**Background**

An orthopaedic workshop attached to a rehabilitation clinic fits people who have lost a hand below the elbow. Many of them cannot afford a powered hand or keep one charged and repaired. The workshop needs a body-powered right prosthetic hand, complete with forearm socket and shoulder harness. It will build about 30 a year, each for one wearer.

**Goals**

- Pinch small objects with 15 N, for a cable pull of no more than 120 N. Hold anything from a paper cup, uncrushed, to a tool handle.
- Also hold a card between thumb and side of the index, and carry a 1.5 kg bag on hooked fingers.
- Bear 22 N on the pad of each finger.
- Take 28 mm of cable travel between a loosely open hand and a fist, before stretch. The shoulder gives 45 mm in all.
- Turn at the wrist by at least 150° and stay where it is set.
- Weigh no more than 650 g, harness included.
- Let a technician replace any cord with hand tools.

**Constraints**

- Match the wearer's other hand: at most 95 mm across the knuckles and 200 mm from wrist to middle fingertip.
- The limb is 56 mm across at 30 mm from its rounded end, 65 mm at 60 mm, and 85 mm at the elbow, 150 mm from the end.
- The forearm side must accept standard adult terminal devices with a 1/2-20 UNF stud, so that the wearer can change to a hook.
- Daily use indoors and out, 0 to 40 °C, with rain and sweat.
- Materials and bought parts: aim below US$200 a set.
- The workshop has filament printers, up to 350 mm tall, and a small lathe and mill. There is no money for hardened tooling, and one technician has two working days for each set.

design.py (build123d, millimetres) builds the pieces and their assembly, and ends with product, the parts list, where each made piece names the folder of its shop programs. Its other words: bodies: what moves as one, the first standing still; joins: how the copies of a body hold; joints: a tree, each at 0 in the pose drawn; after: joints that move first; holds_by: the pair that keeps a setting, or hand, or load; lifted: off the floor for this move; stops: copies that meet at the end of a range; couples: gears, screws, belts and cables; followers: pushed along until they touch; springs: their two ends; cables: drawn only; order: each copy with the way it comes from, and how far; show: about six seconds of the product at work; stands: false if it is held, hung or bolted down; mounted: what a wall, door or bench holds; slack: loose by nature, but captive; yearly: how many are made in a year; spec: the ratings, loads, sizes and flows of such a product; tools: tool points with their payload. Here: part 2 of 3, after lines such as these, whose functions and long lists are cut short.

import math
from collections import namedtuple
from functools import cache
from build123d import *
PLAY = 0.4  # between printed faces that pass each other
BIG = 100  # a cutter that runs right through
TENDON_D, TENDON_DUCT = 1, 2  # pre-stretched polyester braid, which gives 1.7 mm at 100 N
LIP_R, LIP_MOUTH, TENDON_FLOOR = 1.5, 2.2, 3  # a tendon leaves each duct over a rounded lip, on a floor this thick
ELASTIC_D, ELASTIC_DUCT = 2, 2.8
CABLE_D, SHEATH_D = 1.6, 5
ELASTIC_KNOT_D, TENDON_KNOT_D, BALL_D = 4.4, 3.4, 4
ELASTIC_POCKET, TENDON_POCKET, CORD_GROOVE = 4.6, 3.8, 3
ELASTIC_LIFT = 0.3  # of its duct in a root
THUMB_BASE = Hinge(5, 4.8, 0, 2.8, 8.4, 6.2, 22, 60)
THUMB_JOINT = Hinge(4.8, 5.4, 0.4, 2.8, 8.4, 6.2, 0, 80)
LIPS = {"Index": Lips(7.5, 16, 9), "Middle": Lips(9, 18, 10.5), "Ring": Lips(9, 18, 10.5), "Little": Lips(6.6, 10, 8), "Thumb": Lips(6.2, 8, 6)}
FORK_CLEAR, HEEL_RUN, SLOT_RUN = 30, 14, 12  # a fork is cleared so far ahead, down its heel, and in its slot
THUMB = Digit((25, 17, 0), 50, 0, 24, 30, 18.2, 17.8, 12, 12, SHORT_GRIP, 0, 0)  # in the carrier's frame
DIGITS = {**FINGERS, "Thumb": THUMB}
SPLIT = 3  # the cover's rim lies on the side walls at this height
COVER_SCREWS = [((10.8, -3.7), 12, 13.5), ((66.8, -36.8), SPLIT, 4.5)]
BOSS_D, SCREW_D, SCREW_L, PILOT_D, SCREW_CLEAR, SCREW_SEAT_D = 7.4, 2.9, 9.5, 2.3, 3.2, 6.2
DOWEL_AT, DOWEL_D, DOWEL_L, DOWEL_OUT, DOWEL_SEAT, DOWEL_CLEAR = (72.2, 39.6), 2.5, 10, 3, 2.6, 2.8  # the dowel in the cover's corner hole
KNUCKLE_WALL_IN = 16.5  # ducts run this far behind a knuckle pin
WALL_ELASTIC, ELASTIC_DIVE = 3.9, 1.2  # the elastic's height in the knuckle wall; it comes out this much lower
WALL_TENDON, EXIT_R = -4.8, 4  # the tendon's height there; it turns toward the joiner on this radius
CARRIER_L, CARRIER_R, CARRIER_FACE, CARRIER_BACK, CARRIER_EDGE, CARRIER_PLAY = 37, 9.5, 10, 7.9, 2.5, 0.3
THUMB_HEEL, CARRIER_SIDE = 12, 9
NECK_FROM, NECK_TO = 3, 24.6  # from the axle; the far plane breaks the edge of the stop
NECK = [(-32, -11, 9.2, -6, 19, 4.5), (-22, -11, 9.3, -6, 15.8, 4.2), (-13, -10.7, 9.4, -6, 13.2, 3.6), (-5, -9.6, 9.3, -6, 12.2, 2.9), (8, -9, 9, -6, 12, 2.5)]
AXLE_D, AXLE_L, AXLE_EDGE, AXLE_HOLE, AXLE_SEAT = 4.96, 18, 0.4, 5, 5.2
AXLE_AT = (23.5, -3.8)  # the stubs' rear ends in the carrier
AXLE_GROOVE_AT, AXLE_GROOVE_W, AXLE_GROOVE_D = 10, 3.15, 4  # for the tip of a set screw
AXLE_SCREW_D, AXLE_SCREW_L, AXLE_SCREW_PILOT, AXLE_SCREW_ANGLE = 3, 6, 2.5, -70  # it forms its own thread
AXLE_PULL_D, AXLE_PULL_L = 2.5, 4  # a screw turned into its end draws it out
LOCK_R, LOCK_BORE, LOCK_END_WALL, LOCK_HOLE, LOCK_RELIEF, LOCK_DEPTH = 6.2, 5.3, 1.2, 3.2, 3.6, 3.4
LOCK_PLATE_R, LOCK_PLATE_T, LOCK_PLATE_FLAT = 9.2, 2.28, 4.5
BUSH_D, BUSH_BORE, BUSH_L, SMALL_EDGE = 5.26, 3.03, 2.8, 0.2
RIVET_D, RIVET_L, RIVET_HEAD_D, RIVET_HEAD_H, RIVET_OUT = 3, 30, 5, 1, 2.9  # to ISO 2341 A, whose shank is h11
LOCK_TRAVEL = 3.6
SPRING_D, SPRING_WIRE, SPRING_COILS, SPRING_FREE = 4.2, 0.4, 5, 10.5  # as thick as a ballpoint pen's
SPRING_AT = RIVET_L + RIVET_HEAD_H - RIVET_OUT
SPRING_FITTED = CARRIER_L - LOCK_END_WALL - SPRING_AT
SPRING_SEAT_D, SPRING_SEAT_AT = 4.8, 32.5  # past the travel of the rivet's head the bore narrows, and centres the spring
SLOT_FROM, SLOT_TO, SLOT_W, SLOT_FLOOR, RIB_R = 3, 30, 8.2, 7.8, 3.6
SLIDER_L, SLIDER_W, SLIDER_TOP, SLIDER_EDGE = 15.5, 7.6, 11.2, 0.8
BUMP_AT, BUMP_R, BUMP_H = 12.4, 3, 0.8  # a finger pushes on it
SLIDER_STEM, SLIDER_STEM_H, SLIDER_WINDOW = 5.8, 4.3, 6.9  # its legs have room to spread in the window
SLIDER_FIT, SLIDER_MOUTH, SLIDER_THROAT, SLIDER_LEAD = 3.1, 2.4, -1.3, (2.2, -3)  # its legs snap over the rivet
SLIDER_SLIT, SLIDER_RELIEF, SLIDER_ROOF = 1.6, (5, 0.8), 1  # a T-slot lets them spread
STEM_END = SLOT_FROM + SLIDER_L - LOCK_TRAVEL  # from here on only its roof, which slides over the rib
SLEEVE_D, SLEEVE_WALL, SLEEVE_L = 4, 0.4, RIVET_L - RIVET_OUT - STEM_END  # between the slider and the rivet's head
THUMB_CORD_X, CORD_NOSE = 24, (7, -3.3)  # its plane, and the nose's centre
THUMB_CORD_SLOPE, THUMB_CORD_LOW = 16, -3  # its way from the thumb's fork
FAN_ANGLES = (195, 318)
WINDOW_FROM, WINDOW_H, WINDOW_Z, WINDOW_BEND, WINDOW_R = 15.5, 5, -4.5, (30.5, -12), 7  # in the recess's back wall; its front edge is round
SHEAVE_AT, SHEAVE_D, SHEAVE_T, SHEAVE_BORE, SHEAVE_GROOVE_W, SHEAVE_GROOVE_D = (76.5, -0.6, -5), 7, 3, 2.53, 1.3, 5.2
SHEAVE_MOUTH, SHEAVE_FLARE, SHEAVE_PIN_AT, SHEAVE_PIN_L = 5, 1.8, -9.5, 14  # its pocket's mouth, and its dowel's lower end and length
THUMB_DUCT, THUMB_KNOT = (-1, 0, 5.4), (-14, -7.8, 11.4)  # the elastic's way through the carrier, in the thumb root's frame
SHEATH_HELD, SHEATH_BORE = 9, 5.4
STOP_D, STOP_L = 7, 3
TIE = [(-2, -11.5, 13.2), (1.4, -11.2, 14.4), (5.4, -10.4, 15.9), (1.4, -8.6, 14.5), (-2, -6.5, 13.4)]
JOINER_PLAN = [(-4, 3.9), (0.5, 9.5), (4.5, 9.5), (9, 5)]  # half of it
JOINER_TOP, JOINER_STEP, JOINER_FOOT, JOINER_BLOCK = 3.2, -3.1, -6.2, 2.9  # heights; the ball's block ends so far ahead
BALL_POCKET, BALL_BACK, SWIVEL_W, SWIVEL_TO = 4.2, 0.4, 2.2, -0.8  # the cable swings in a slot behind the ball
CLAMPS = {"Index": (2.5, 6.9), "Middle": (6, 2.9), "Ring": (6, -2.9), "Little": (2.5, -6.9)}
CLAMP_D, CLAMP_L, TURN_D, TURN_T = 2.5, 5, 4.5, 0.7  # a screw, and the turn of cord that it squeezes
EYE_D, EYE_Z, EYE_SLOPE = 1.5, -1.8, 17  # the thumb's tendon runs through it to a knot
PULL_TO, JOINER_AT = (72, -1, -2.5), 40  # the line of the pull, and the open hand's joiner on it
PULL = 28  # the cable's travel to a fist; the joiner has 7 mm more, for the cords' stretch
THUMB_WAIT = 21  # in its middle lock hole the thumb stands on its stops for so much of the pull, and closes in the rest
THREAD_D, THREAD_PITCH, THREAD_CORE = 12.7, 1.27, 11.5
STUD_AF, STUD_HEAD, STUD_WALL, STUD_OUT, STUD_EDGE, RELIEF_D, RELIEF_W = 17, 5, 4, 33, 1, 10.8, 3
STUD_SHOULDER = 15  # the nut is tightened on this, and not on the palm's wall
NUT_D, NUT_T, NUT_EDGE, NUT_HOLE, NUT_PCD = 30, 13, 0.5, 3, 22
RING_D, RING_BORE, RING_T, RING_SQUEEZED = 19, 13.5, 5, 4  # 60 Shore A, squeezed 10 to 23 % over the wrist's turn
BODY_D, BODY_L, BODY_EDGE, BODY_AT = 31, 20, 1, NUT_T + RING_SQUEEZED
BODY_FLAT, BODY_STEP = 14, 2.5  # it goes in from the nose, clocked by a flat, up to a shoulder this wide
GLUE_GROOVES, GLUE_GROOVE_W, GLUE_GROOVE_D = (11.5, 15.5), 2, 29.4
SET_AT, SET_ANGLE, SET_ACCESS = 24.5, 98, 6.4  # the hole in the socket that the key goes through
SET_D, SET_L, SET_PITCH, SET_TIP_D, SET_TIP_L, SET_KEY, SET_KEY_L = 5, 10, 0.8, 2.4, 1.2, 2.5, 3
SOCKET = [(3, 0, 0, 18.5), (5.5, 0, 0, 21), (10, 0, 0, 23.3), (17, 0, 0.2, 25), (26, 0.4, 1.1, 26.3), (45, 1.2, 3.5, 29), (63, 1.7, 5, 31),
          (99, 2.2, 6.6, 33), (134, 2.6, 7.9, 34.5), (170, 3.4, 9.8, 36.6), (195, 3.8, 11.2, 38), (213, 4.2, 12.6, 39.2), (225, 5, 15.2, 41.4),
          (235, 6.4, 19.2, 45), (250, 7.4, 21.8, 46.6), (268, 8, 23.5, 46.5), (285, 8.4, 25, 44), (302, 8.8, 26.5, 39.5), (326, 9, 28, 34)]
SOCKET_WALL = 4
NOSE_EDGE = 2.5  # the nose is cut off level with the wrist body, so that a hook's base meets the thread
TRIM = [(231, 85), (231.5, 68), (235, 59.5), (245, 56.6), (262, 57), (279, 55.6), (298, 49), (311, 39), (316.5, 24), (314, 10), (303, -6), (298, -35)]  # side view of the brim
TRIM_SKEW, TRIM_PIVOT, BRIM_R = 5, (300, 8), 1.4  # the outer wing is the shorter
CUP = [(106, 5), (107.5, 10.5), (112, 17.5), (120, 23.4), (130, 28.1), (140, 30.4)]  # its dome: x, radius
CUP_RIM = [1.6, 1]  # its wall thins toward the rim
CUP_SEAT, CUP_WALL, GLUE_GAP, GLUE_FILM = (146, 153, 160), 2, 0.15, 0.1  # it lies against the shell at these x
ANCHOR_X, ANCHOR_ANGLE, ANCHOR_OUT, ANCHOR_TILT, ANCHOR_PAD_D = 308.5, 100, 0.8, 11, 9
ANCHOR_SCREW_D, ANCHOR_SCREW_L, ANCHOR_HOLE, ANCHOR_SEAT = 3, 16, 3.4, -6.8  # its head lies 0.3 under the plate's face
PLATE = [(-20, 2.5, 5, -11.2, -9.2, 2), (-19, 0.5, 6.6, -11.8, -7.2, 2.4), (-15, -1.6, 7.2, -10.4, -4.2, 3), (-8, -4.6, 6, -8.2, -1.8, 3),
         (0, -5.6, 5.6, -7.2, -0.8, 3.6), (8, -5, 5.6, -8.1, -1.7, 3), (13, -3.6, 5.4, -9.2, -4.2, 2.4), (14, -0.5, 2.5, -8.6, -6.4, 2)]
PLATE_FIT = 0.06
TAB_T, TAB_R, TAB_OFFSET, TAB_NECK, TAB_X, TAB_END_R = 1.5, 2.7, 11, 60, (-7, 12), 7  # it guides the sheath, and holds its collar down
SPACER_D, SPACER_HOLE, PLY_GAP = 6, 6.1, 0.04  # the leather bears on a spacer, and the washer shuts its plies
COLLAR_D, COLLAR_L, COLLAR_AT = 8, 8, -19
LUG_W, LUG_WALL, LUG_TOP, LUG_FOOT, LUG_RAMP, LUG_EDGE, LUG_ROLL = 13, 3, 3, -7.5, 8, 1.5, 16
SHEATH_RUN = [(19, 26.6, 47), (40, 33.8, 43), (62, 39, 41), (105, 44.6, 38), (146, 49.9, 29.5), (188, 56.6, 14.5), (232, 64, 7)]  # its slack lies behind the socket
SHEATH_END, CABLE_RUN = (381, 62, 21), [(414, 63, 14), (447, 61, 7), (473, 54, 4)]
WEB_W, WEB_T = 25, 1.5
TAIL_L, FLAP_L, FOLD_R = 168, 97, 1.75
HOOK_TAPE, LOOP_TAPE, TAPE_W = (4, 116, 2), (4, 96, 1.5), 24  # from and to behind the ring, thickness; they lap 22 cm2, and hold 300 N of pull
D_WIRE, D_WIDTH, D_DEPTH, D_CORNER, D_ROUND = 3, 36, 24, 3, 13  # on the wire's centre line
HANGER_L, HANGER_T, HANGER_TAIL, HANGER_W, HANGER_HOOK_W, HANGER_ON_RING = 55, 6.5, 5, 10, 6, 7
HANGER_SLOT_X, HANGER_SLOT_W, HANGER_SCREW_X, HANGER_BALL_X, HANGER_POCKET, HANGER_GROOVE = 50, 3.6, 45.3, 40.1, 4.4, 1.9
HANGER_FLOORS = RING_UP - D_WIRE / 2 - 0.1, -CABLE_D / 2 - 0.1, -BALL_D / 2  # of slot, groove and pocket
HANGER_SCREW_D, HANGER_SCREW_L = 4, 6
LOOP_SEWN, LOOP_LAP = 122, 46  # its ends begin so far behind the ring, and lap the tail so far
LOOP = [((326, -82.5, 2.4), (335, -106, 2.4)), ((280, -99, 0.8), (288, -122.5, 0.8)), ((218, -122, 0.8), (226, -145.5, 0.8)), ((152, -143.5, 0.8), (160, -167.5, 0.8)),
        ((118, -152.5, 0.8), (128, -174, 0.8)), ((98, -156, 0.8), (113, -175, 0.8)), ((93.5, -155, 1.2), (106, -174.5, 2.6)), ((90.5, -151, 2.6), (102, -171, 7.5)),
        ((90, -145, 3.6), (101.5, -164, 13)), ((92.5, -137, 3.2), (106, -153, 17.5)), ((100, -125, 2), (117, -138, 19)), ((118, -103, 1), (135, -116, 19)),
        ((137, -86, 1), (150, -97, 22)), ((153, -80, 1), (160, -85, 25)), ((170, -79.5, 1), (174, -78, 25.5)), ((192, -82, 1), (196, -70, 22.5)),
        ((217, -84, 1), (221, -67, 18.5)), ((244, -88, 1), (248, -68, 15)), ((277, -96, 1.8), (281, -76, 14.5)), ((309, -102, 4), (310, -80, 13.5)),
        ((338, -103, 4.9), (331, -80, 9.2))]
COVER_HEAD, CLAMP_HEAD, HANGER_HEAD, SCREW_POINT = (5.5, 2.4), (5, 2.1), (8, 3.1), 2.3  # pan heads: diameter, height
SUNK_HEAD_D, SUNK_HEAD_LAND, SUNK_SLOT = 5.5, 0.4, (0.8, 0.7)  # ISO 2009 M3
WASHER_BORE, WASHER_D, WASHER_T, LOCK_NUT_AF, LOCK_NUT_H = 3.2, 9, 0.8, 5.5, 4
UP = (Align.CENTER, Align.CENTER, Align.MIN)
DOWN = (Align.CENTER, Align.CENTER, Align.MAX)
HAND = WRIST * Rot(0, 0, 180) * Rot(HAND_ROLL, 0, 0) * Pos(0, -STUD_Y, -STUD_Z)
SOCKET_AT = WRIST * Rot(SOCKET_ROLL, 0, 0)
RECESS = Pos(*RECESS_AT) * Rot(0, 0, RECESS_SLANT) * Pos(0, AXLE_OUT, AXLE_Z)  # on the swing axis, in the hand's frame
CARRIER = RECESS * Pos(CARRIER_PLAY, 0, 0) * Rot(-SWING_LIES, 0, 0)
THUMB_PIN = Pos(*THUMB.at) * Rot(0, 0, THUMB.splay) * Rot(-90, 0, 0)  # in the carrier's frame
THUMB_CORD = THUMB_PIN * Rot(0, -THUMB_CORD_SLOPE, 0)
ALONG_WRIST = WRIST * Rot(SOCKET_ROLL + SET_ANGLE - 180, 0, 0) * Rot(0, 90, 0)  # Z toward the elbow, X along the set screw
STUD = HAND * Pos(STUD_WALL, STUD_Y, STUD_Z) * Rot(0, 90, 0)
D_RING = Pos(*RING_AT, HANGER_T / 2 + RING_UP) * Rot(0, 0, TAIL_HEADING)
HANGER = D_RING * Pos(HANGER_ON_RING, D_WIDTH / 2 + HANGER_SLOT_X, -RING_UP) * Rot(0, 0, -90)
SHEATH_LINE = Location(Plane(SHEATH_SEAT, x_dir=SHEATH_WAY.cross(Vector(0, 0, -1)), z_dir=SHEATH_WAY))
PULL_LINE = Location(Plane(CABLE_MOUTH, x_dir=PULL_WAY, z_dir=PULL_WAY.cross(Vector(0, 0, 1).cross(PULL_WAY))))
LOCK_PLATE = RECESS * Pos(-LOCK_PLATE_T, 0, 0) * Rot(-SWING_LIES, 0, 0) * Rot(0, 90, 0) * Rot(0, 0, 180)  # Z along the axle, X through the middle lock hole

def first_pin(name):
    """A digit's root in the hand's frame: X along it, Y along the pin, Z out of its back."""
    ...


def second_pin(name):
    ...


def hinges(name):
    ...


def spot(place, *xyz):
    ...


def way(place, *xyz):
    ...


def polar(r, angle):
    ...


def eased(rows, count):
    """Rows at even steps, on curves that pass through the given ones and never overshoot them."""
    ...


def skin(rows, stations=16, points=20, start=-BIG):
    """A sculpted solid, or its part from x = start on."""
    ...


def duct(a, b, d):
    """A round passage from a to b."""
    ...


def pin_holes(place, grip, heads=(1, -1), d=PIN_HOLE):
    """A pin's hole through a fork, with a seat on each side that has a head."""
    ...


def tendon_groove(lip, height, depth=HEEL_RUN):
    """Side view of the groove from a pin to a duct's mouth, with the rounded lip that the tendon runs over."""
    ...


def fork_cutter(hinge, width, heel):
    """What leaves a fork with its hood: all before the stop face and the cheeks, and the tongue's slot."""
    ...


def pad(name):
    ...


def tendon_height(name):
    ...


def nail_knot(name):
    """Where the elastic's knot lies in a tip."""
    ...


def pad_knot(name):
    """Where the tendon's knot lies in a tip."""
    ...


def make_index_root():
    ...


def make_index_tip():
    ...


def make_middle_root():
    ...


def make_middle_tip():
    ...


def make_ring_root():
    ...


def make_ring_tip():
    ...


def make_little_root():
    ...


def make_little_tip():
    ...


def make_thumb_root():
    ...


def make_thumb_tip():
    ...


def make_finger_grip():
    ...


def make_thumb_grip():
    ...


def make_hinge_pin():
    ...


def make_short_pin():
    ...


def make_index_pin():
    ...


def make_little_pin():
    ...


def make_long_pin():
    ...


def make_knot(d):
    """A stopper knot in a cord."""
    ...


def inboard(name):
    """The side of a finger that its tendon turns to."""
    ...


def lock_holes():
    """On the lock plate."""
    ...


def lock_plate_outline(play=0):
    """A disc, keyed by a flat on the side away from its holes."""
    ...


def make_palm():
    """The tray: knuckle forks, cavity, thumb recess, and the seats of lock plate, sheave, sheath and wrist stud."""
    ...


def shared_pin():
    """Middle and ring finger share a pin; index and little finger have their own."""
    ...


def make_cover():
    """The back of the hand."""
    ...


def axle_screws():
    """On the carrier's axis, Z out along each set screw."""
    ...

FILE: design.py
def make_thumb_carrier():
    """A barrel on the swing axle, with the thumb's fork and the bore of the lock."""
    with BuildPart() as neck:
        add(skin(NECK, 10))
        add(fork_cutter(THUMB_BASE, FORK_CLEAR, THUMB_HEEL), mode=Mode.SUBTRACT)
    with BuildPart() as carrier:
        add(THUMB_PIN * neck.part)
        split(bisect_by=Plane.ZX.offset(NECK_FROM))
        split(bisect_by=Plane.ZX.offset(NECK_TO), keep=Keep.BOTTOM)
        split(bisect_by=Plane.YZ.offset(PLAY))
        split(bisect_by=Plane.XY.offset(CARRIER_FACE), keep=Keep.BOTTOM)
        with BuildSketch(Plane.YZ) as barrel:  # round toward the palm, flat on its face
            with Locations((-CARRIER_BACK, 0)):
                Rectangle(CARRIER_BACK + CARRIER_SIDE, CARRIER_FACE, align=Align.MIN)
            fillet(barrel.vertices().group_by(Axis.Y)[-1].sort_by(Axis.X)[0], CARRIER_EDGE)
            fillet(barrel.vertices().group_by(Axis.X)[-1].sort_by(Axis.Y)[-1], 2 * CARRIER_EDGE)
            Circle(CARRIER_R)
        extrude(amount=CARRIER_L)
        add(THUMB_PIN * Solid.make_cylinder(THUMB_BASE.barrel + PLAY, THUMB_BASE.tongue + 2 * PLAY, Plane.XZ.offset(-THUMB_BASE.tongue / 2 - PLAY)), mode=Mode.SUBTRACT)
        add(pin_holes(THUMB_PIN, THUMB.grip), mode=Mode.SUBTRACT)
        with BuildSketch(Plane.YZ.offset(SLOT_FROM)):  # slot on the face; the bore's roof is a rib in it
            with Locations((0, SLOT_FLOOR)):
                Rectangle(SLOT_W, 5, align=(Align.CENTER, Align.MIN))
            with Locations((0, LOCK_R)):
                Circle(RIB_R, mode=Mode.SUBTRACT)
        extrude(amount=SLOT_TO - SLOT_FROM, mode=Mode.SUBTRACT)
        with Locations((SLOT_FROM, 0, LOCK_R - LOCK_BORE / 2 - 0.05)):  # the slider's window, whose ends are its stops
            Box(SLIDER_L, SLIDER_WINDOW, BIG, align=(Align.MIN, Align.CENTER, Align.MIN), mode=Mode.SUBTRACT)
        add(duct((-1, 0, LOCK_R), (CARRIER_L - LOCK_END_WALL, 0, LOCK_R), SPRING_SEAT_D), mode=Mode.SUBTRACT)
        add(duct((-1, 0, LOCK_R), (SPRING_SEAT_AT, 0, LOCK_R), LOCK_BORE), mode=Mode.SUBTRACT)  # the bush's seat, and the way of the rivet's head
        add(duct((-1, 0, 0), (CARRIER_L + 1, 0, 0), AXLE_HOLE), mode=Mode.SUBTRACT)
        with Locations(*axle_screws()):
            Cylinder(AXLE_SCREW_PILOT / 2, 2 * CARRIER_R, align=UP, mode=Mode.SUBTRACT)
        with BuildSketch(Plane.YZ.offset(THUMB_CORD_X)) as fan:  # the tendon comes over the nose, and swings in this fan
            wedge, floor, mouth = 360 - FAN_ANGLES[1], CORD_NOSE[1] + LIP_R, CORD_NOSE[0] + 2 * LIP_R
            point = Vector(CORD_NOSE[0] - LIP_R / math.tan(math.radians(wedge / 2)), floor)
            Polygon((0, floor + LIP_MOUTH), polar(2 * CARRIER_R, FAN_ANGLES[0]), polar(2 * CARRIER_R, sum(FAN_ANGLES) / 2), point + Vector(polar(2 * CARRIER_R, -wedge)),
                    point, (mouth, floor), (mouth, floor + LIP_MOUTH), align=None)
            fillet(fan.vertices().sort_by_distance(point)[0], LIP_R)
        extrude(amount=CORD_GROOVE / 2, both=True, mode=Mode.SUBTRACT)
        with BuildSketch(Plane(THUMB_CORD * Rot(90, 0, 0))):
            add(tendon_groove(-LIPS["Thumb"].behind, THUMB_CORD_LOW, 8))
        extrude(amount=CORD_GROOVE / 2, both=True, mode=Mode.SUBTRACT)
        add(duct(spot(THUMB_PIN, 6, 0, THUMB_BASE.elastic + 0.2), spot(THUMB_PIN, -3, 0, THUMB_BASE.elastic + 0.2), ELASTIC_DUCT + 0.2), mode=Mode.SUBTRACT)
        add(duct(spot(THUMB_PIN, *THUMB_DUCT), spot(THUMB_PIN, *THUMB_KNOT), ELASTIC_DUCT), mode=Mode.SUBTRACT)
        with Locations(THUMB_PIN * Pos(*THUMB_KNOT)):
            Sphere(ELASTIC_KNOT_D / 2 + 0.05, mode=Mode.SUBTRACT)
    return carrier.part


def make_swing_axle():
    """One of two stubs that turn with the carrier; a set screw in its groove keeps it in."""
    with BuildPart() as axle:
        Cylinder(AXLE_D / 2, AXLE_L, align=UP)
        chamfer(axle.edges().filter_by(GeomType.CIRCLE), AXLE_EDGE)
        with BuildSketch(Plane.XY.offset(AXLE_GROOVE_AT)):
            Circle(AXLE_D)
            Circle(AXLE_GROOVE_D / 2, mode=Mode.SUBTRACT)
        extrude(amount=AXLE_GROOVE_W / 2, both=True, mode=Mode.SUBTRACT)
        Cylinder(AXLE_PULL_D / 2, AXLE_PULL_L, align=UP, mode=Mode.SUBTRACT)
    return axle.part


def make_lock_plate():
    """Bonded into the horn: the rear stub's bearing, and a lock hole for each grip."""
    with BuildPart() as plate:
        extrude(lock_plate_outline(), amount=LOCK_PLATE_T)
        Hole(AXLE_HOLE / 2)
        with Locations(*lock_holes()):
            Hole(LOCK_HOLE / 2)
    return plate.part


def make_lock_bush():
    """Guides the rivet where it leaves the carrier."""
    with BuildPart() as bush:
        Cylinder(BUSH_D / 2, BUSH_L, align=UP)
        chamfer(bush.edges().sort_by(Axis.Z)[-1], SMALL_EDGE)
        Hole(BUSH_BORE / 2)
    return bush.part


def make_sheave():
    with BuildPart() as sheave:
        Cylinder(SHEAVE_D / 2, SHEAVE_T, align=UP)
        chamfer(sheave.edges().sort_by(Axis.Z)[-1], SMALL_EDGE)
        with BuildSketch(Plane.XY.offset(SHEAVE_T / 2)):
            Circle(SHEAVE_D)
            Circle(SHEAVE_GROOVE_D / 2, mode=Mode.SUBTRACT)
        extrude(amount=SHEAVE_GROOVE_W / 2, both=True, mode=Mode.SUBTRACT)
        Hole(SHEAVE_BORE / 2)
    return sheave.part


def make_lock_slider():
    """A thumb piece whose forked stem is pressed over the rivet until it snaps. X is the rivet's axis."""
    top, floor = SLIDER_TOP - LOCK_R, SLOT_FLOOR - LOCK_R + CARRIER_PLAY
    with BuildPart() as slider:
        with Locations((0, 0, floor)):
            Box(SLIDER_L, SLIDER_W, top - floor, align=(Align.MIN, Align.CENTER, Align.MIN))
        fillet(slider.edges().group_by(Axis.Z)[-1].sort_by(Axis.X)[:-1], SLIDER_EDGE)
        Box(SLIDER_L, SLIDER_STEM, SLIDER_STEM_H, align=(Align.MIN, Align.CENTER, Align.CENTER))
        with Locations((BUMP_AT, 0, top + BUMP_H - BUMP_R)):
            Cylinder(BUMP_R, SLIDER_W - 2 * SLIDER_EDGE - 0.4, rotation=(90, 0, 0))
        with BuildSketch(Plane.YZ):  # seat, barbs and T-slot
            Circle(SLIDER_FIT / 2)
            leg = [SLIDER_LEAD, (SLIDER_MOUTH / 2, SLIDER_THROAT), (SLIDER_MOUTH / 2, 0)]
            Polygon(*[(-x, y) for x, y in leg[::-1]], *leg, align=None)
            with Locations((0, top - SLIDER_ROOF)):
                Rectangle(SLIDER_SLIT, top - SLIDER_ROOF, align=(Align.CENTER, Align.MAX))
                Rectangle(*SLIDER_RELIEF, align=(Align.CENTER, Align.MAX))
        extrude(amount=BIG, both=True, mode=Mode.SUBTRACT)
        with Locations((STEM_END - SLOT_FROM, 0, top - SLIDER_ROOF)):
            Box(BIG, BIG, BIG, align=(Align.MIN, Align.CENTER, Align.MAX), mode=Mode.SUBTRACT)
    return slider.part


def make_lock_sleeve():
    """The slider pushes the rivet's head through it."""
    with BuildPart() as sleeve:
        Cylinder(SLEEVE_D / 2, SLEEVE_L, align=UP)
        Hole(SLEEVE_D / 2 - SLEEVE_WALL)
    return sleeve.part


def make_lock_rivet():
    with BuildPart() as rivet:
        Cylinder(RIVET_D / 2, RIVET_L, align=UP)
        chamfer(rivet.edges().sort_by(Axis.Z)[0], 0.4)
        with Locations((0, 0, RIVET_L)):
            Cylinder(RIVET_HEAD_D / 2, RIVET_HEAD_H, align=UP)
    return rivet.part


def make_lock_spring():
    with BuildPart() as spring:
        with BuildSketch():
            Circle(SPRING_D / 2)
            Circle(SPRING_D / 2 - SPRING_WIRE, mode=Mode.SUBTRACT)
        extrude(amount=SPRING_FITTED)
    return spring.part


# ---- Tendon joiner and wrist

def joiner_outline():
    """Clockwise from its rear corner."""
    return JOINER_PLAN + [(x, -y) for x, y in JOINER_PLAN[::-1]]


EYE = Pos(JOINER_PLAN[-1][0], 0, EYE_Z) * Rot(0, -90 - EYE_SLOPE, 0)  # Z into the thumb's eye


def make_tendon_joiner():
    """A shelf for the four clamp screws, level with the ball, so that no load bends the cable."""
    (rear, half), shelf = JOINER_PLAN[0], -TURN_T / 2
    with BuildPart() as joiner:
        with BuildSketch(Plane.XY.offset(JOINER_FOOT)):
            Polygon(*joiner_outline()[::-1], align=None)
        extrude(amount=shelf - JOINER_FOOT)
        with Locations((rear, 0, shelf)):  # the ball's block
            Box(JOINER_BLOCK - rear, 2 * half, JOINER_TOP - shelf, align=(Align.MIN, Align.CENTER, Align.MIN))
        with Locations((0, 0, -BALL_POCKET / 2)):
            Cylinder(BALL_POCKET / 2, BIG, align=UP, mode=Mode.SUBTRACT)
        with Locations((SWIVEL_TO, 0, 0)):
            Box(BIG, BIG, SWIVEL_W, align=(Align.MAX, Align.CENTER, Align.CENTER), mode=Mode.SUBTRACT)
        with Locations((0, 0, JOINER_STEP)):  # the step that meets the thumb's knot
            Box(BIG, BIG, BIG, align=(Align.MAX, Align.CENTER, Align.MAX), mode=Mode.SUBTRACT)
        with Locations(*CLAMPS.values()):
            Hole(CLAMP_D / 2)
        add(duct(spot(EYE, 0, 0, -1), spot(EYE, 0, 0, JOINER_PLAN[-1][0] + 1), EYE_D), mode=Mode.SUBTRACT)
    return joiner.part


def make_wrist_stud():
    """Z = 0 is the underside of its head."""
    with BuildPart() as stud:
        Cylinder(THREAD_D / 2, STUD_WALL + STUD_OUT, align=DOWN)
        chamfer(stud.edges().sort_by(Axis.Z)[0], STUD_EDGE)
        with BuildSketch(Plane.XY.offset(-STUD_WALL)):  # the thread's relief
            Circle(THREAD_D)
            Circle(RELIEF_D / 2, mode=Mode.SUBTRACT)
        extrude(amount=-RELIEF_W, mode=Mode.SUBTRACT)
        Cylinder(STUD_SHOULDER / 2, STUD_WALL, align=DOWN)
        with BuildSketch():
            RegularPolygon(STUD_AF / 2, 6, major_radius=False)
        extrude(amount=STUD_HEAD)
    return stud.part


def make_stud_nut():
    """Tightened on the stud's shoulder, it backs the palm's wall and is the face that the friction ring bears on. Threadlocker keeps the ring from undoing it."""
    with BuildPart() as nut:
        Cylinder(NUT_D / 2, NUT_T, align=UP)
        chamfer(nut.edges().filter_by(GeomType.CIRCLE), NUT_EDGE)
        Hole(THREAD_D / 2)
        with PolarLocations(NUT_PCD / 2, 2):  # for a pin spanner
            Hole(NUT_HOLE / 2)
    return nut.part


def make_friction_ring():
    with BuildPart() as ring:
        with BuildSketch():
            Circle(RING_D / 2)
            Circle(RING_BORE / 2, mode=Mode.SUBTRACT)
        extrude(amount=RING_T)
    return ring.part


def make_wrist_body():
    """Bonded into the socket, and pinned by the friction screw; the stud turns in it."""
    with BuildPart() as body:
        Cylinder(BODY_D / 2, BODY_L, align=UP)
        chamfer(body.edges().filter_by(GeomType.CIRCLE), BODY_EDGE)
        with BuildSketch(*[Plane.XY.offset(z) for z in GLUE_GROOVES]):
            Circle(BODY_D)
            Circle(GLUE_GROOVE_D / 2, mode=Mode.SUBTRACT)
        extrude(amount=GLUE_GROOVE_W, mode=Mode.SUBTRACT)
        split(bisect_by=Plane.YZ.offset(BODY_FLAT), keep=Keep.BOTTOM)
        Hole(THREAD_D / 2)
        with Locations(Plane.YZ.shift_origin((0, 0, SET_AT - BODY_AT))):
            Cylinder(SET_D / 2, BODY_D, align=UP, mode=Mode.SUBTRACT)
    return body.part


# ---- Socket

def socket_rows(wall=0, first=0):
    return [(x, y - r + wall, y + r - wall, z - r + wall, z + r - wall, 2) for x, y, z, r in SOCKET[first:]]


def socket_section(x):
    """Centre and radius of the shell at x."""
    a, b = next((a, b) for a, b in zip(SOCKET, SOCKET[1:]) if x <= b[0])
    return [u + (v - u) * (x - a[0]) / (b[0] - a[0]) for u, v in zip(a[1:], b[1:])]


def socket_room(more=0, start=0):
    first, *rows, last = socket_rows(SOCKET_WALL + more, 4)
    return skin([(BODY_AT + BODY_L + BODY_STEP + 2, *first[1:]), *rows, (last[0] + 2, *last[1:])], 50, start=start)


def anchor():
    y, z, r = socket_section(ANCHOR_X)
    return Pos(ANCHOR_X, y, z) * Rot(-ANCHOR_ANGLE, 0, 0) * Pos(0, 0, r + ANCHOR_OUT) * Rot(0, ANCHOR_TILT, 0)


def brim_cutter():
    """All behind the trim line, which leaves a wing on each side of the elbow."""
    with BuildPart() as cutter:
        with BuildSketch(Plane.XZ):
            with BuildLine():
                Spline(*TRIM)
                Polyline(TRIM[-1], (360, TRIM[-1][1]), (360, TRIM[0][1]), TRIM[0])
            make_face()
        extrude(amount=BIG, both=True)
    return cutter.part.rotate(Axis((*TRIM_PIVOT, 0), (0, 0, 1)), TRIM_SKEW)


def lug_place():
    """On the sheath's line through the tab, Z square to the shell."""
    return anchor() * Pos(0, -TAB_OFFSET, TAB_T + TAB_R) * Rot(LUG_ROLL, 0, 0)


def sheath_lug():
    """Open on top, with a pocket for the collar and a ramp that prints without support."""
    front, back = COLLAR_AT - LUG_WALL, COLLAR_AT + COLLAR_L + LUG_WALL
    with BuildPart() as lug:
        with BuildSketch(Plane.XZ):
            Polygon((front - LUG_RAMP, LUG_FOOT), (back, LUG_FOOT), (back, LUG_TOP), (front, LUG_TOP), align=None)
        extrude(amount=LUG_W / 2, both=True)
        fillet([e for e in lug.edges() if e.center().Z > LUG_FOOT + 1], LUG_EDGE)
        for start, length, d in ((front - LUG_RAMP, BIG, SHEATH_BORE), (COLLAR_AT - PLAY, COLLAR_L + PLAY, COLLAR_D + PLAY)):
            with BuildSketch(Plane.YZ.offset(start)):
                SlotCenterPoint((0, LUG_TOP), (0, 0), d)
            extrude(amount=length, mode=Mode.SUBTRACT)
    return lug.part


def body_seat():
    """From the nose to a sloping shoulder, with a flat. Z is the wrist's axis."""
    r, end = BODY_D / 2 + GLUE_GAP, BODY_AT + BODY_L - BODY_EDGE
    with BuildPart() as seat:
        with BuildSketch(Plane.XZ):
            Polygon((0, 0), (r, 0), (r, end), (r - BODY_STEP, end + BODY_STEP),
                    (r - BODY_STEP, end + 3 * BODY_STEP), (0, end + 3 * BODY_STEP), align=None)
        revolve(axis=Axis.Z)
        with BuildSketch(Plane.XZ):
            flat = BODY_FLAT + GLUE_GAP
            Polygon((flat, -1), (flat + BODY_STEP, -1), (flat + BODY_STEP, BIG), (flat, BIG), align=None)
        extrude(amount=BODY_D, both=True, mode=Mode.SUBTRACT)
        with Locations(Plane.YZ.shift_origin((0, 0, SET_AT))):
            Cylinder(SET_ACCESS / 2, BODY_D, align=UP)
    return seat.part


def make_socket():
    """The forearm shell, with the seat of the wrist body and the sheath's lug."""
    with BuildPart() as socket:
        add(skin(socket_rows(), 56))
        add(socket_room(), mode=Mode.SUBTRACT)
        add(brim_cutter(), mode=Mode.SUBTRACT)
        fillet([e for e in socket.edges() if e.bounding_box().min.X > TRIM[0][0] - 15], BRIM_R)
        add(lug_place() * sheath_lug())
        with Locations(anchor()):
            Cylinder(ANCHOR_PAD_D / 2, 3, align=DOWN)
            Cylinder(ANCHOR_HOLE / 2, 16, mode=Mode.SUBTRACT)
        with BuildSketch(Plane.XZ):  # all ahead of the wrist body's face, and a bevel round the nose
            face = socket_section(BODY_AT)[2] - NOSE_EDGE
            Polygon((0, 0), (BODY_AT, 0), (BODY_AT, face), (BODY_AT + BODY_D - face, BODY_D), (0, BODY_D), align=None)
        revolve(axis=Axis.X, mode=Mode.SUBTRACT)
        add(SOCKET_AT.inverse() * ALONG_WRIST * body_seat(), mode=Mode.SUBTRACT)
    return socket.part


def make_limb_cup():
    """The end of the limb bears in it."""
    radii = CUP + [(x, socket_section(x)[2] - SOCKET_WALL - GLUE_GAP) for x in CUP_SEAT]
    rows = [(x, *socket_section(x)[:2], r) for x, r in radii]
    walls = [CUP_WALL] * (len(rows) - len(CUP_RIM)) + CUP_RIM
    room = [(x + (CUP_WALL if x < CUP[-1][0] else 0.1), y, z, r - wall) for (x, y, z, r), wall in zip(rows, walls)]
    with BuildPart() as cup:
        add(skin([(x, y - r, y + r, z - r, z + r, 2) for x, y, z, r in rows], 20))
        add(skin([(x, y - r, y + r, z - r, z + r, 2) for x, y, z, r in room], 20), mode=Mode.SUBTRACT)
    return cup.part


def plate_place():
    """X along the brim, Z out along the screw."""
    return anchor() * Rot(0, 0, 90)


def make_anchor_plate():
    """Spreads the anchor screw's load inside the brim, and hides its head from the skin."""
    with BuildPart() as plate:
        add(skin(PLATE, 20))
        add(plate_place().inverse() * socket_room(PLATE_FIT, ANCHOR_X - 25), mode=Mode.INTERSECT)
        Hole(ANCHOR_HOLE / 2)
        with Locations((0, 0, ANCHOR_SEAT + SUNK_HEAD_LAND - PLAY / 2)):
            Cone((SUNK_HEAD_D + PLAY) / 2, ANCHOR_SCREW_D / 2, (SUNK_HEAD_D + PLAY - ANCHOR_SCREW_D) / 2, align=UP, mode=Mode.SUBTRACT)
            Cylinder((SUNK_HEAD_D + PLAY) / 2, 5, align=DOWN, mode=Mode.SUBTRACT)
    return plate.part


def tab_neck():
    """The tab's straight between loop and upper leg, and where that leg ends."""
    sin, cos = math.sin(math.radians(TAB_NECK)), math.cos(math.radians(TAB_NECK))
    straight = (TAB_R * (1 + cos) - 2 * TAB_T * (1 - cos) - PLY_GAP) / sin
    return straight, TAB_OFFSET - (TAB_R + 2 * TAB_T) * sin - straight * cos


def tab_leg():
    """The outline of either end of the tab, about its hole."""
    return [(TAB_X[0], TAB_END_R / 2), (TAB_X[0] / 2, TAB_END_R), (TAB_END_R / 2, TAB_END_R), (TAB_X[1], -tab_neck()[1])]


def make_anchor_tab():
    """A leather strip, looped round the sheath and screwed down through both ends."""
    straight, _ = tab_neck()
    with BuildPart() as tab:
        with BuildSketch(Plane.YZ.offset(TAB_X[0])):
            with BuildLine():
                base = Line((TAB_END_R + 1, TAB_T / 2), (-TAB_OFFSET, TAB_T / 2))
                loop = JernArc(base @ 1, base % 1, TAB_R + TAB_T / 2, -180 - TAB_NECK)
                neck = Line(loop @ 1, loop @ 1 + (loop % 1) * straight)
                turn = JernArc(neck @ 1, neck % 1, 1.5 * TAB_T, TAB_NECK)
                Line(turn @ 1, (TAB_END_R + 1, 1.5 * TAB_T + PLY_GAP))
            trace(line_width=TAB_T)
        extrude(amount=TAB_X[1] - TAB_X[0])
        with BuildSketch(Plane.XY.offset(-1)):
            Polygon(*tab_leg()[::-1], (TAB_X[0], -2 * TAB_OFFSET), (TAB_X[1], -2 * TAB_OFFSET), align=None)
            Circle(SPACER_HOLE / 2, mode=Mode.SUBTRACT)
        extrude(amount=12, mode=Mode.INTERSECT)
    return tab.part


# ---- Harness

def hanger_outline():
    return [(0, -HANGER_TAIL / 2), (HANGER_BALL_X, -HANGER_W / 2), (HANGER_SCREW_X, -HANGER_W / 2), (HANGER_SLOT_X, -HANGER_HOOK_W / 2), (HANGER_L, -HANGER_HOOK_W / 2)]


def make_hanger():
    """Joins cable and D-ring. One screw head shuts both the ball's pocket and the ring's slot. X is the cable."""
    slot, groove, pocket = HANGER_FLOORS
    with BuildPart() as hanger:
        with BuildSketch():
            Polygon(*hanger_outline(), *[(x, -y) for x, y in hanger_outline()[::-1]], align=None)
        extrude(amount=HANGER_T / 2, both=True)
        with Locations((HANGER_SLOT_X, 0, slot)):
            Box(HANGER_SLOT_W, 2 * HANGER_W, HANGER_T, align=UP, mode=Mode.SUBTRACT)
        with Locations((HANGER_BALL_X, 0, groove)):
            Box(HANGER_L, HANGER_GROOVE, HANGER_T, align=(Align.MAX, Align.CENTER, Align.MIN), mode=Mode.SUBTRACT)
        with Locations((HANGER_BALL_X, 0, pocket)):
            Cylinder(HANGER_POCKET / 2, HANGER_T, align=UP, mode=Mode.SUBTRACT)
        with Locations((HANGER_SCREW_X, 0)):
            Hole(HANGER_SCREW_D / 2)
    return hanger.part


def make_d_ring():
    """Its bar lies along Y."""
    with BuildPart() as ring:
        with BuildSketch(mode=Mode.PRIVATE) as outline:
            Rectangle(D_DEPTH, D_WIDTH, align=(Align.MIN, Align.CENTER))
            fillet(outline.vertices().group_by(Axis.X)[0], D_CORNER)
            fillet(outline.vertices().group_by(Axis.X)[-1], D_ROUND)
        with BuildSketch(Plane.XZ):
            Circle(D_WIRE / 2)
        sweep(path=outline.wire())
    return ring.part


def make_harness_tail():
    """Webbing folded round the D-ring's bar, which is the Y axis."""
    with BuildPart() as tail:
        with BuildSketch(Plane.XZ):
            Circle(FOLD_R + WEB_T)
            Circle(FOLD_R, mode=Mode.SUBTRACT)
            split(bisect_by=Plane.YZ)
            with Locations((0, -FOLD_R)):
                Rectangle(TAIL_L, WEB_T, align=(Align.MAX, Align.MAX))
            with Locations((0, FOLD_R)):
                Rectangle(FLAP_L, WEB_T, align=(Align.MAX, Align.MIN))
        extrude(amount=WEB_W / 2, both=True)
    return tail.part


def tape_strip(start, end, thickness):
    """Hook or loop tape, which sets the harness's length."""
    with BuildPart() as tape:
        Box(end - start, TAPE_W, thickness, align=(Align.MAX, Align.CENTER, Align.MIN))
    return tape.part


def make_hook_tape():
    return tape_strip(*HOOK_TAPE)


def make_loop_tape():
    return tape_strip(*LOOP_TAPE)


def make_shoulder_loop():
    """A length of webbing with both ends sewn onto the tail."""
    def lap(behind, layer):
        return [tuple(spot(D_RING, -behind, side * WEB_W / 2, (layer - 0.5) * WEB_T - FOLD_R + 0.02 * layer)) for side in (1, -1)]

    laps = [LOOP_SEWN + LOOP_LAP * k / 2 for k in range(3)]
    edges = [lap(b, 1) for b in laps] + LOOP + [lap(b, 2)[::-1] for b in laps[::-1]]
    fine = eased([(*a, *b) for a, b in edges], 150)
    pairs = [(Vector(r[:3]), Vector(r[3:])) for r in fine]
    sections = []
    for k, (a, b) in enumerate(pairs):
        ahead = sum(pairs[min(k + 1, len(pairs) - 1)], Vector()) - sum(pairs[max(k - 1, 0)], Vector())
        half = ahead.cross(b - a).normalized() * WEB_T / 2
        sections.append(Wire.make_polygon([a - half, b - half, b + half, a + half]))
    with BuildPart() as loop:
        add(Solid.make_loft(sections))
    return loop.part


# ---- Standard parts

def make_pan_screw(d, length, head_d, head_h, point=0.0):
    """Pan head with a cross recess; a tapping screw has a point."""
    with BuildPart() as screw:
        Cylinder(head_d / 2, head_h, align=UP)
        fillet(screw.edges().sort_by(Axis.Z)[-1], 0.5 * head_h)
        Cylinder(d / 2, length - point, align=DOWN)
        if point:
            with Locations((0, 0, point - length)):
                Cone(0.3, d / 2, point, align=DOWN)
        with Locations((0, 0, head_h)), PolarLocations(0, 2, angular_range=180):
            Box(0.52 * head_d, 0.22 * d, 0.6 * head_h, align=DOWN, mode=Mode.SUBTRACT)
    return screw.part


def make_anchor_screw():
    """Countersunk and slotted; the top of its head is at z = 0."""
    with BuildPart() as screw:
        Cylinder(ANCHOR_SCREW_D / 2, ANCHOR_SCREW_L, align=DOWN)
        Cylinder(SUNK_HEAD_D / 2, SUNK_HEAD_LAND, align=DOWN)
        with Locations((0, 0, -SUNK_HEAD_LAND)):
            Cone(ANCHOR_SCREW_D / 2, SUNK_HEAD_D / 2, (SUNK_HEAD_D - ANCHOR_SCREW_D) / 2, align=DOWN)
        Box(SUNK_SLOT[0], 2 * SUNK_HEAD_D, SUNK_SLOT[1], align=DOWN, mode=Mode.SUBTRACT)
    return screw.part

def make_axle_screw():
    """A set screw with a flat point; its top is at z = 0."""
    with BuildPart() as screw:
        Cylinder(AXLE_SCREW_D / 2, AXLE_SCREW_L, align=DOWN)
        chamfer(screw.edges().sort_by(Axis.Z)[0], 0.36)
        with BuildSketch():
            RegularPolygon(AXLE_SCREW_D / 4, 6, major_radius=False)
        extrude(amount=-2, mode=Mode.SUBTRACT)
    return screw.part


def make_nut(d, across_flats, height):
    with BuildPart() as nut:
        with BuildSketch():
            RegularPolygon(across_flats / 2, 6, major_radius=False)
            Circle(d / 2, mode=Mode.SUBTRACT)
        extrude(amount=height)
    return nut.part


def make_washer(bore, d, thickness):
    """A washer or a plain sleeve."""
    with BuildPart() as washer:
        Cylinder(d / 2, thickness, align=UP)
        Hole(bore / 2)
    return washer.part


def make_dowel(length):
    with BuildPart() as dowel:
        Cylinder(DOWEL_D / 2, length, align=UP)
        chamfer(dowel.edges().filter_by(GeomType.CIRCLE), 0.25)
    return dowel.part


def make_friction_screw():
    """Its tip, which is nylon, is at z = 0."""
    with BuildPart() as screw:
        with Locations((0, 0, SET_TIP_L)):
            Cylinder(SET_D / 2, SET_L - SET_TIP_L, align=UP)
        chamfer(screw.edges().filter_by(GeomType.CIRCLE), 0.6 * SET_PITCH)
        Cylinder(SET_TIP_D / 2, SET_TIP_L, align=UP)
        with BuildSketch(Plane.XY.offset(SET_L)):
            RegularPolygon(SET_KEY / 2, 6, major_radius=False)
        extrude(amount=-SET_KEY_L, mode=Mode.SUBTRACT)
    return screw.part


# ---- Where the small pieces and the cords lie

JOINER = HAND * PULL_LINE * Pos(JOINER_AT, 0, 0)
THUMB_TAIL = JOINER * Pos(-THUMB_WAIT - TENDON_KNOT_D / 2, 0, JOINER_STEP - TENDON_KNOT_D / 2 - 0.05)  # the knot that the joiner picks up
SHEAVE = HAND * Pos(*SHEAVE_AT)
LOCK = HAND * CARRIER * Pos(0, 0, LOCK_R) * Rot(0, 90, 0)
TAB, LUG = SOCKET_AT * anchor(), SOCKET_AT * lug_place()
ACROSS = Rot(90, 0, 0)
PAIR_KNOTS = {("Index", "Middle"): (66, 21.5, 2), ("Little", "Ring"): (62.5, -21.5, 2)}  # the elastics are tied in pairs
GRIPPED = ("Index", "Middle", "Ring")


def on(body, place, at, heading):
    return [body, list(spot(place, *at)), list(way(place, *heading))]


def toward(body, a, b):
    return [body, list(a), list((Vector(b) - Vector(a)).normalized())]


def passing(body, run):
    """All points but the first and the last, each headed from its one neighbour to the other."""
    return [[body, list(p), list((b - a).normalized())] for a, p, b in zip(run, run[1:], run[2:])]


def tendon(name):
    """From its knot in the tip over each lip, to the joiner."""
    d, lips, low, back = DIGITS[name], LIPS[name], name.lower(), (-1, 0, 0)
    tip, root, z = HAND * second_pin(name), HAND * first_pin(name), tendon_height(name) - (TENDON_DUCT - TENDON_D) / 2 + 0.1
    points = [on(f"{low} tip", tip, pad_knot(name), back), on(f"{low} tip", tip, (lips.mid + LIP_R, 0, z), back),
              *[on(f"{low} root", root, (x, 0, z), back) for x in (d.root - lips.mid - LIP_R, lips.ahead + LIP_R)]]
    if name == "Thumb":
        nose, bend, wrap = (THUMB_CORD_X, *CORD_NOSE), WINDOW_R + TENDON_D / 2 + 0.1, (SHEAVE_GROOVE_D + TENDON_D) / 2 + 0.05
        hub = on("thumb root", root, (d.root, 0, -THUMB_JOINT.hub - TENDON_D / 2 - 0.05), back)
        return [
            *points[:2], hub, *points[2:], on("carrier", HAND * CARRIER * THUMB_CORD, (-lips.behind - 0.5, 0.8, THUMB_CORD_LOW - 0.2), (-1, 0.1, 0)),
            *[on("carrier", HAND * CARRIER * Pos(*nose), (0, *polar(LIP_R + TENDON_D / 2 + 0.1, a)), (0, *polar(1, a + 90))) for a in (90, 140)],
            *[on("palm", HAND * RECESS * Pos(*WINDOW_BEND, WINDOW_Z), (*polar(bend, a), 0), (*polar(1, a + 90), 0)) for a in (180, 225)],
            *[on("palm", SHEAVE, (*polar(wrap, a), 0), (*polar(1, a - 90), 0)) for a in (72, -5, -85)],
            *[on("joiner", JOINER * EYE, (0, 0, along), (0, 0, 1)) for along in (0, JOINER_PLAN[-1][0])], on("thumb cord", THUMB_TAIL, (0, 0, 0), back)]
    side, clamp, z = inboard(name), JOINER * Pos(*CLAMPS[name]), WALL_TENDON - (TENDON_DUCT - TENDON_D) / 2 + 0.1
    mouth = spot(root, -lips.behind - EXIT_R, side * CORD_GROOVE * abs(d.at[1]) / 40, z + 0.3)
    return points + [on("palm", root, (-lips.behind - 0.5, 0, z), back), toward("palm", mouth, clamp.position),
                     on("joiner", clamp, (TURN_D / 2, -side * TURN_D / 2, 0.2), (-1, side * 0.6, 0)), on("joiner", clamp, (0.6, -side * TURN_D / 2 * 0.8, 0.2), back)]


def elastic(name):
    """From its knot at the nail over both hubs, to a knot on the palm or the carrier."""
    (first, second), low, back = hinges(name), name.lower(), (-1, 0, 0)
    tip, root, knot = HAND * second_pin(name), HAND * first_pin(name), Vector(nail_knot(name))
    inward = Vector(0, 0, second.elastic) - knot
    points = [on(f"{low} tip", tip, knot, inward), on(f"{low} tip", tip, knot + inward * (1 - (second.barrel + 1) / knot.X), inward),
              on(f"{low} root", root, (DIGITS[name].root + 1, 0, second.elastic + ELASTIC_LIFT), back),
              on(f"{low} root", root, (first.cheek + 1, 0, first.elastic + ELASTIC_LIFT), back)]
    if name == "Thumb":
        return points + [on("carrier", root, (-2, -0.4, THUMB_BASE.elastic), (-1, -0.5, 0.3)), on("carrier", root, THUMB_KNOT, Vector(THUMB_KNOT) - Vector(THUMB_DUCT))]
    knot = next(at for pair, at in PAIR_KNOTS.items() if name in pair)
    side = 1 if DIGITS[name].at[1] < knot[1] else -1
    slope = ELASTIC_DIVE / (KNUCKLE_WALL_IN - 3)
    return points + [on("palm", root, (0, 0, first.elastic), back), *[on("palm", root, (x, 0, WALL_ELASTIC + slope * (x + 3)), (-1, 0, -slope)) for x in (-7, 3 - KNUCKLE_WALL_IN)],
                     on("palm", HAND, knot, (-0.3, side, 0)), on("palm", HAND, Vector(knot) + Vector(-5, 8 * side, -1), (-0.7, side, -0.1))]


def sheath():
    """Its first stretch turns with the hand; it is long enough for the wrist's whole range."""
    entry = COLLAR_AT - LUG_WALL - LUG_RAMP
    run = [spot(HAND * SHEATH_LINE, 0, 0, -SHEATH_HELD), *map(Vector, SHEATH_RUN), spot(LUG, entry, 0, 0)]
    return [*[on("palm", HAND * SHEATH_LINE, (0, 0, z), (0, 0, -1)) for z in (0, -SHEATH_HELD)],
            *passing("palm", run)[:3], *passing("socket", run)[4:],
            *[on("socket", LUG, (x, 0, 0), (1, 0, 0)) for x in (entry, TAB_X[1])], ["socket", list(SHEATH_END), [1, 0.08, -0.12]]]


def sheath_tie():
    """A bight of tendon cord that lies on the palm's rear edge, beside the sheath."""
    run = [spot(HAND, *p) for p in TIE]
    return passing("palm", [run[0], *run, run[-1]])


def control_cable():
    run = [Vector(SHEATH_END), *map(Vector, CABLE_RUN), HANGER.position]
    return [*[on("joiner", JOINER, (x, 0, 0), (-1, 0, 0)) for x in (-BALL_BACK, JOINER_PLAN[0][0])], on("palm", HAND * PULL_LINE, (0, 0, 0), (-1, 0, 0)), *sheath(), *passing("harness", run)[1:],
            *[on("harness", HANGER, (x, 0, 0), (1, 0, 0)) for x in (1, HANGER_BALL_X)]]


if __name__ == "__main__":
    pin, short_pin, finger_grip = make_hinge_pin(), make_short_pin(), make_finger_grip()
    elastic_knot, tendon_knot, ball = make_knot(ELASTIC_KNOT_D), make_knot(TENDON_KNOT_D), make_knot(BALL_D)
    cover_screw, clamp_screw = make_pan_screw(SCREW_D, SCREW_L, *COVER_HEAD, SCREW_POINT), make_pan_screw(CLAMP_D, CLAMP_L, *CLAMP_HEAD)
    axle, axle_screw, turn = make_swing_axle(), make_axle_screw(), make_washer(CLAMP_D + 0.1, TURN_D, TURN_T)
    assembly = Compound(children=[
        SOCKET_AT * make_socket(),  # Socket-1
        SOCKET_AT * make_limb_cup(),  # Limb cup-1
        SOCKET_AT * plate_place() * make_anchor_plate(),  # Anchor plate-1
        TAB * make_anchor_tab(),  # Anchor tab-1
        TAB * Pos(0, 0, ANCHOR_SEAT) * Rot(180, 0, 0) * make_anchor_screw(),  # Anchor screw-1
        TAB * make_washer(WASHER_BORE, SPACER_D, 2 * TAB_T),  # Anchor spacer-1
        TAB * Pos(0, 0, 2 * TAB_T) * make_washer(WASHER_BORE, WASHER_D, WASHER_T),  # Anchor washer-1
        TAB * Pos(0, 0, 2 * TAB_T + WASHER_T) * make_nut(ANCHOR_SCREW_D, LOCK_NUT_AF, LOCK_NUT_H),  # Anchor nut-1
        LUG * Pos(COLLAR_AT - PLAY / 2, 0, 0) * Rot(0, 90, 0) * make_washer(SHEATH_D, COLLAR_D, COLLAR_L),  # Sheath collar-1
        ALONG_WRIST * Pos(0, 0, BODY_AT) * make_wrist_body(),  # Wrist body-1
        ALONG_WRIST * Pos(THREAD_D / 2, 0, SET_AT) * Rot(0, 90, 0) * make_friction_screw(),  # Friction screw-1
        ALONG_WRIST * Pos(0, 0, BODY_AT - RING_T) * make_friction_ring(),  # Friction ring-1
        STUD * make_wrist_stud(),  # Wrist stud-1
        ALONG_WRIST * make_stud_nut(),  # Stud nut-1
        HAND * make_palm(),  # Palm-1
        HAND * make_cover(),  # Cover-1
        *[HAND * Pos(*at, seat) * cover_screw for at, _, seat in COVER_SCREWS],  # Cover screw
        HAND * Pos(*DOWEL_AT, SPLIT + DOWEL_OUT - DOWEL_L) * make_dowel(DOWEL_L),  # Cover dowel-1
        SHEAVE * Pos(0, 0, -SHEAVE_T / 2) * make_sheave(),  # Sheave-1
        HAND * Pos(*SHEAVE_AT[:2], SHEAVE_PIN_AT) * make_dowel(SHEAVE_PIN_L),  # Sheave dowel-1
        HAND * first_pin("Index") * make_index_root(),  # Index root-1
        HAND * first_pin("Middle") * make_middle_root(),  # Middle root-1
        HAND * first_pin("Ring") * make_ring_root(),  # Ring root-1
        HAND * first_pin("Little") * make_little_root(),  # Little root-1
        HAND * first_pin("Thumb") * make_thumb_root(),  # Thumb root-1
        HAND * second_pin("Index") * make_index_tip(),  # Index tip-1
        HAND * second_pin("Middle") * make_middle_tip(),  # Middle tip-1
        HAND * second_pin("Ring") * make_ring_tip(),  # Ring tip-1
        HAND * second_pin("Little") * make_little_tip(),  # Little tip-1
        HAND * second_pin("Thumb") * make_thumb_tip(),  # Thumb tip-1
        *[HAND * second_pin(name) * Pos(DIGITS[name].tip, 0, 0) * finger_grip for name in GRIPPED],  # Finger grip
        HAND * second_pin("Thumb") * Pos(THUMB.tip, 0, 0) * make_thumb_grip(),  # Thumb grip-1
        *[HAND * second_pin(name) * ACROSS * pin for name in GRIPPED],  # Hinge pin
        *[HAND * place * ACROSS * short_pin for place in (second_pin("Little"), second_pin("Thumb"), first_pin("Thumb"))],  # Short pin
        HAND * first_pin("Index") * ACROSS.inverse() * make_index_pin(),  # Index pin-1
        HAND * shared_pin() * ACROSS * make_long_pin(),  # Long pin-1
        HAND * first_pin("Little") * ACROSS * make_little_pin(),  # Little pin-1
        HAND * CARRIER * make_thumb_carrier(),  # Thumb carrier-1
        *[HAND * CARRIER * Pos(x, 0, 0) * Rot(0, 90, 0) * axle for x in AXLE_AT],  # Swing axle
        *[HAND * CARRIER * place * Pos(0, 0, AXLE_GROOVE_D / 2 + AXLE_SCREW_L) * axle_screw for place in axle_screws()],  # Axle screw
        HAND * LOCK_PLATE * make_lock_plate(),  # Lock plate-1
        LOCK * make_lock_bush(),  # Lock bush-1
        HAND * CARRIER * Pos(SLOT_FROM, 0, LOCK_R) * make_lock_slider(),  # Lock slider-1
        LOCK * Pos(0, 0, -RIVET_OUT) * make_lock_rivet(),  # Lock rivet-1
        LOCK * Pos(0, 0, STEM_END) * make_lock_sleeve(),  # Lock sleeve-1
        LOCK * Pos(0, 0, SPRING_AT) * make_lock_spring(),  # Lock spring-1
        *[HAND * second_pin(name) * Pos(*nail_knot(name)) * elastic_knot for name in DIGITS],  # Elastic knot
        *[HAND * place * elastic_knot for place in [*(Pos(*at) for at in PAIR_KNOTS.values()), first_pin("Thumb") * Pos(*THUMB_KNOT)]],  # Elastic knot
        *[HAND * second_pin(name) * Pos(*pad_knot(name)) * tendon_knot for name in DIGITS],  # Tendon knot
        THUMB_TAIL * tendon_knot,  # Tendon knot-6
        HAND * SHEATH_LINE * Pos(0, 0, -STOP_L) * make_washer(SHEATH_D, STOP_D, STOP_L),  # Sheath stop-1
        JOINER * make_tendon_joiner(),  # Tendon joiner-1
        *[JOINER * Pos(*at, -TURN_T / 2) * turn for at in CLAMPS.values()],  # Tendon turn
        *[JOINER * Pos(*at, TURN_T / 2) * clamp_screw for at in CLAMPS.values()],  # Clamp screw
        *[place * ball for place in (JOINER * Pos(-BALL_BACK, 0, 0), HANGER * Pos(HANGER_BALL_X, 0, 0))],  # Cable ball
        HANGER * make_hanger(),  # Hanger-1
        HANGER * Pos(HANGER_SCREW_X, 0, HANGER_T / 2) * make_pan_screw(HANGER_SCREW_D, HANGER_SCREW_L, *HANGER_HEAD),  # Hanger screw-1
        D_RING * make_d_ring(),  # D-ring-1
        D_RING * make_harness_tail(),  # Harness tail-1
        D_RING * Pos(-HOOK_TAPE[0], 0, -FOLD_R) * make_hook_tape(),  # Hook tape-1
        D_RING * Pos(-LOOP_TAPE[0], 0, FOLD_R - LOOP_TAPE[2]) * make_loop_tape(),  # Loop tape-1
        make_shoulder_loop(),  # Shoulder loop-1
    ])


# ---- The product

SKIN, BROWN, BLACK = "#dcd4a6 plastic", "#82734d paint", "#1d1f2a fabric"


def made(name, material, finish, **more):
    return {name: {"folder": name.lower().replace(" ", "_"), "material": material, "finish": finish, **more}}


def wrist_thread(male, start, end):
    return [{"male": male, "d": THREAD_D, "pitch": THREAD_PITCH, "from": [0, 0, start], "to": [0, 0, end]}]


def digit_joints(name):
    d, (first, second), low = DIGITS[name], hinges(name), name.lower()
    opens = d.droop - d.lies
    return [{"name": f"{low} knuckle", "type": "hinge", "on": "carrier" if name == "Thumb" else "palm", "moves": f"{low} root",
             "at": list((HAND * first_pin(name)).position), "axis": list(way(HAND * first_pin(name), 0, 1, 0)), "range": [0, first.travel], "lifted": True},
            {"name": f"{low} middle joint", "type": "hinge", "on": f"{low} root", "moves": f"{low} tip",
             "at": list((HAND * second_pin(name)).position), "axis": list(way(HAND * second_pin(name), 0, 1, 0)), "range": [opens, opens + second.travel], "lifted": True}]


CLOSES = {"Index": (88, 60), "Middle": (90, 57), "Ring": (90, 62), "Little": (72, 77), "Thumb": (51, 32)}
PINCH = 0.65 * PULL
PINCH_PULL = 120  # for a pinch of 15 N
MID_PINS = {"Index": "Hinge pin-1", "Middle": "Hinge pin-2", "Ring": "Hinge pin-3", "Little": "Short pin-1", "Thumb": "Short pin-2"}
KNUCKLE_PINS = ["Index pin-1", "Long pin-1", "Little pin-1"]
TURNS, CLAMP_SCREWS = ([f"{piece}-{k}" for k in range(1, len(CLAMPS) + 1)] for piece in ("Tendon turn", "Clamp screw"))
LOCK_COPIES, UNLOCK = ["Lock rivet-1", "Lock sleeve-1", "Lock slider-1"], list(way(LOCK, 0, 0, 1) * (LOCK_TRAVEL - 0.2))
GRIPS = {"Index": "Finger grip-1", "Middle": "Finger grip-2", "Ring": "Finger grip-3", "Thumb": "Thumb grip-1"}


def put(*copies, place=None, heading=(0, 0, 1), travel=30, **more):
    return {"put": list(copies), **({"from": list(way(place, *heading)), "travel": travel} if place else {}), **more}


def digit_steps(k, name):
    tip = HAND * second_pin(name)
    return [put(f"{name} root-1"), put(f"{name} tip-1", place=tip, heading=(1, 0, 0)), put(MID_PINS[name], place=tip, heading=(0, 1, 0)),
            put(f"Elastic knot-{k}", f"Tendon knot-{k}", in_place="tied")]


def set_thumb(angle, **meanwhile):
    return [{"move": {"thumb lock": LOCK_TRAVEL}, "seconds": 0.15}, {"move": {"thumb swing": angle, **meanwhile}, "seconds": 0.6}, {"move": {"thumb lock": 0}, "seconds": 0.15}]


def pad_load(name):
    """A finger bears 22 N of grasp on its pad."""
    tip = HAND * second_pin(name)
    return {"on": f"{name} tip-1", "newtons": 22, "way": list(way(tip, 0, 0, 1)), "at": list(spot(tip, DIGITS[name].tip / 2, 0, pad(name)))}


product = {
    "name": "Body-powered prosthetic hand with socket and harness",
    "yearly": 30,
    "pieces": {
        **made("Socket", "PETG", BROWN), **made("Limb cup", "PETG", "#8a8258 plastic"), **made("Anchor plate", "PETG", "white plastic"),
        **made("Anchor tab", "leather", "brown leather"),
        **made("Wrist body", "aluminium 6061-T6", "aluminium", threads=wrist_thread(False, 0, BODY_L)),
        **made("Wrist stud", "stainless steel 303", "stainless steel", threads=wrist_thread(True, -STUD_WALL - STUD_OUT, -STUD_WALL - RELIEF_W)),
        **made("Stud nut", "aluminium 6061-T6", "aluminium", threads=wrist_thread(False, 0, NUT_T)),
        **made("Friction ring", "rubber", "black rubber"),
        **{k: v for name in ["Palm", "Cover", "Thumb carrier", *[f"{d} {link}" for d in DIGITS for link in ("root", "tip")]] for k, v in made(name, "PLA", SKIN).items()},
        **made("Hinge pin", "PLA", SKIN, set=True), **made("Short pin", "PLA", SKIN, set=True), **made("Long pin", "PLA", SKIN),
        **made("Index pin", "PLA", SKIN), **made("Little pin", "PLA", SKIN),
        **made("Swing axle", "stainless steel 303", "stainless steel"), **made("Sheave", "brass C360", "brass"),
        **made("Lock slider", "PETG", "#b9c0bc plastic"), **made("Lock sleeve", "brass C260", "brass"),
        **made("Lock plate", "brass C260", "brass"), **made("Lock bush", "brass C360", "brass"),
        **made("Lock spring", "stainless steel 304", "stainless steel"),
        **made("Finger grip", "silicone", "#a8a064 rubber"), **made("Thumb grip", "silicone", "#b8b07c rubber"),
        **made("Tendon joiner", "aluminium 6061-T6", "aluminium"), **made("Hanger", "aluminium 6061-T6", "black anodised aluminium"),
        **made("Harness tail", "fabric", BLACK), **made("Hook tape", "fabric", "#1f2850 fabric"), **made("Loop tape", "fabric", BLACK),
        "Shoulder loop": {"bought": "polyester webbing 25 x 1.5, by the metre", "material": "fabric", "finish": BLACK, "grams": 16},
        "D-ring": {"bought": "welded D-ring 33 x 3", "material": "stainless steel 304", "finish": "chrome", "grams": 6},
        "Lock rivet": {"bought": "flat-headed pin ISO 2341 A 3 x 30, h11, A2, unplated", "material": "stainless steel 304", "finish": "stainless steel", "grams": 1.8},
        "Cable ball": {"bought": "swage ball 4 for 1.6 cable", "material": "stainless steel 304", "finish": "steel", "grams": 0.2},
        "Sheath stop": {"bought": "crimp sleeve 5 x 7 x 3", "material": "aluminium", "finish": "aluminium", "grams": 0.15},
        "Sheath collar": {"bought": "crimp sleeve 5 x 8 x 8", "material": "aluminium", "finish": "aluminium", "grams": 0.7},
        "Elastic knot": {"bought": "knot in the 2 mm elastic cord", "material": "rubber", "finish": "black rubber", "grams": 0.05},
        "Tendon knot": {"bought": "knot in the 1 mm polyester cord", "material": "polyester cord", "finish": "white plastic", "grams": 0.01},
        "Tendon turn": {"bought": "turn of the 1 mm polyester cord", "material": "polyester cord", "finish": "white plastic", "grams": 0.01},
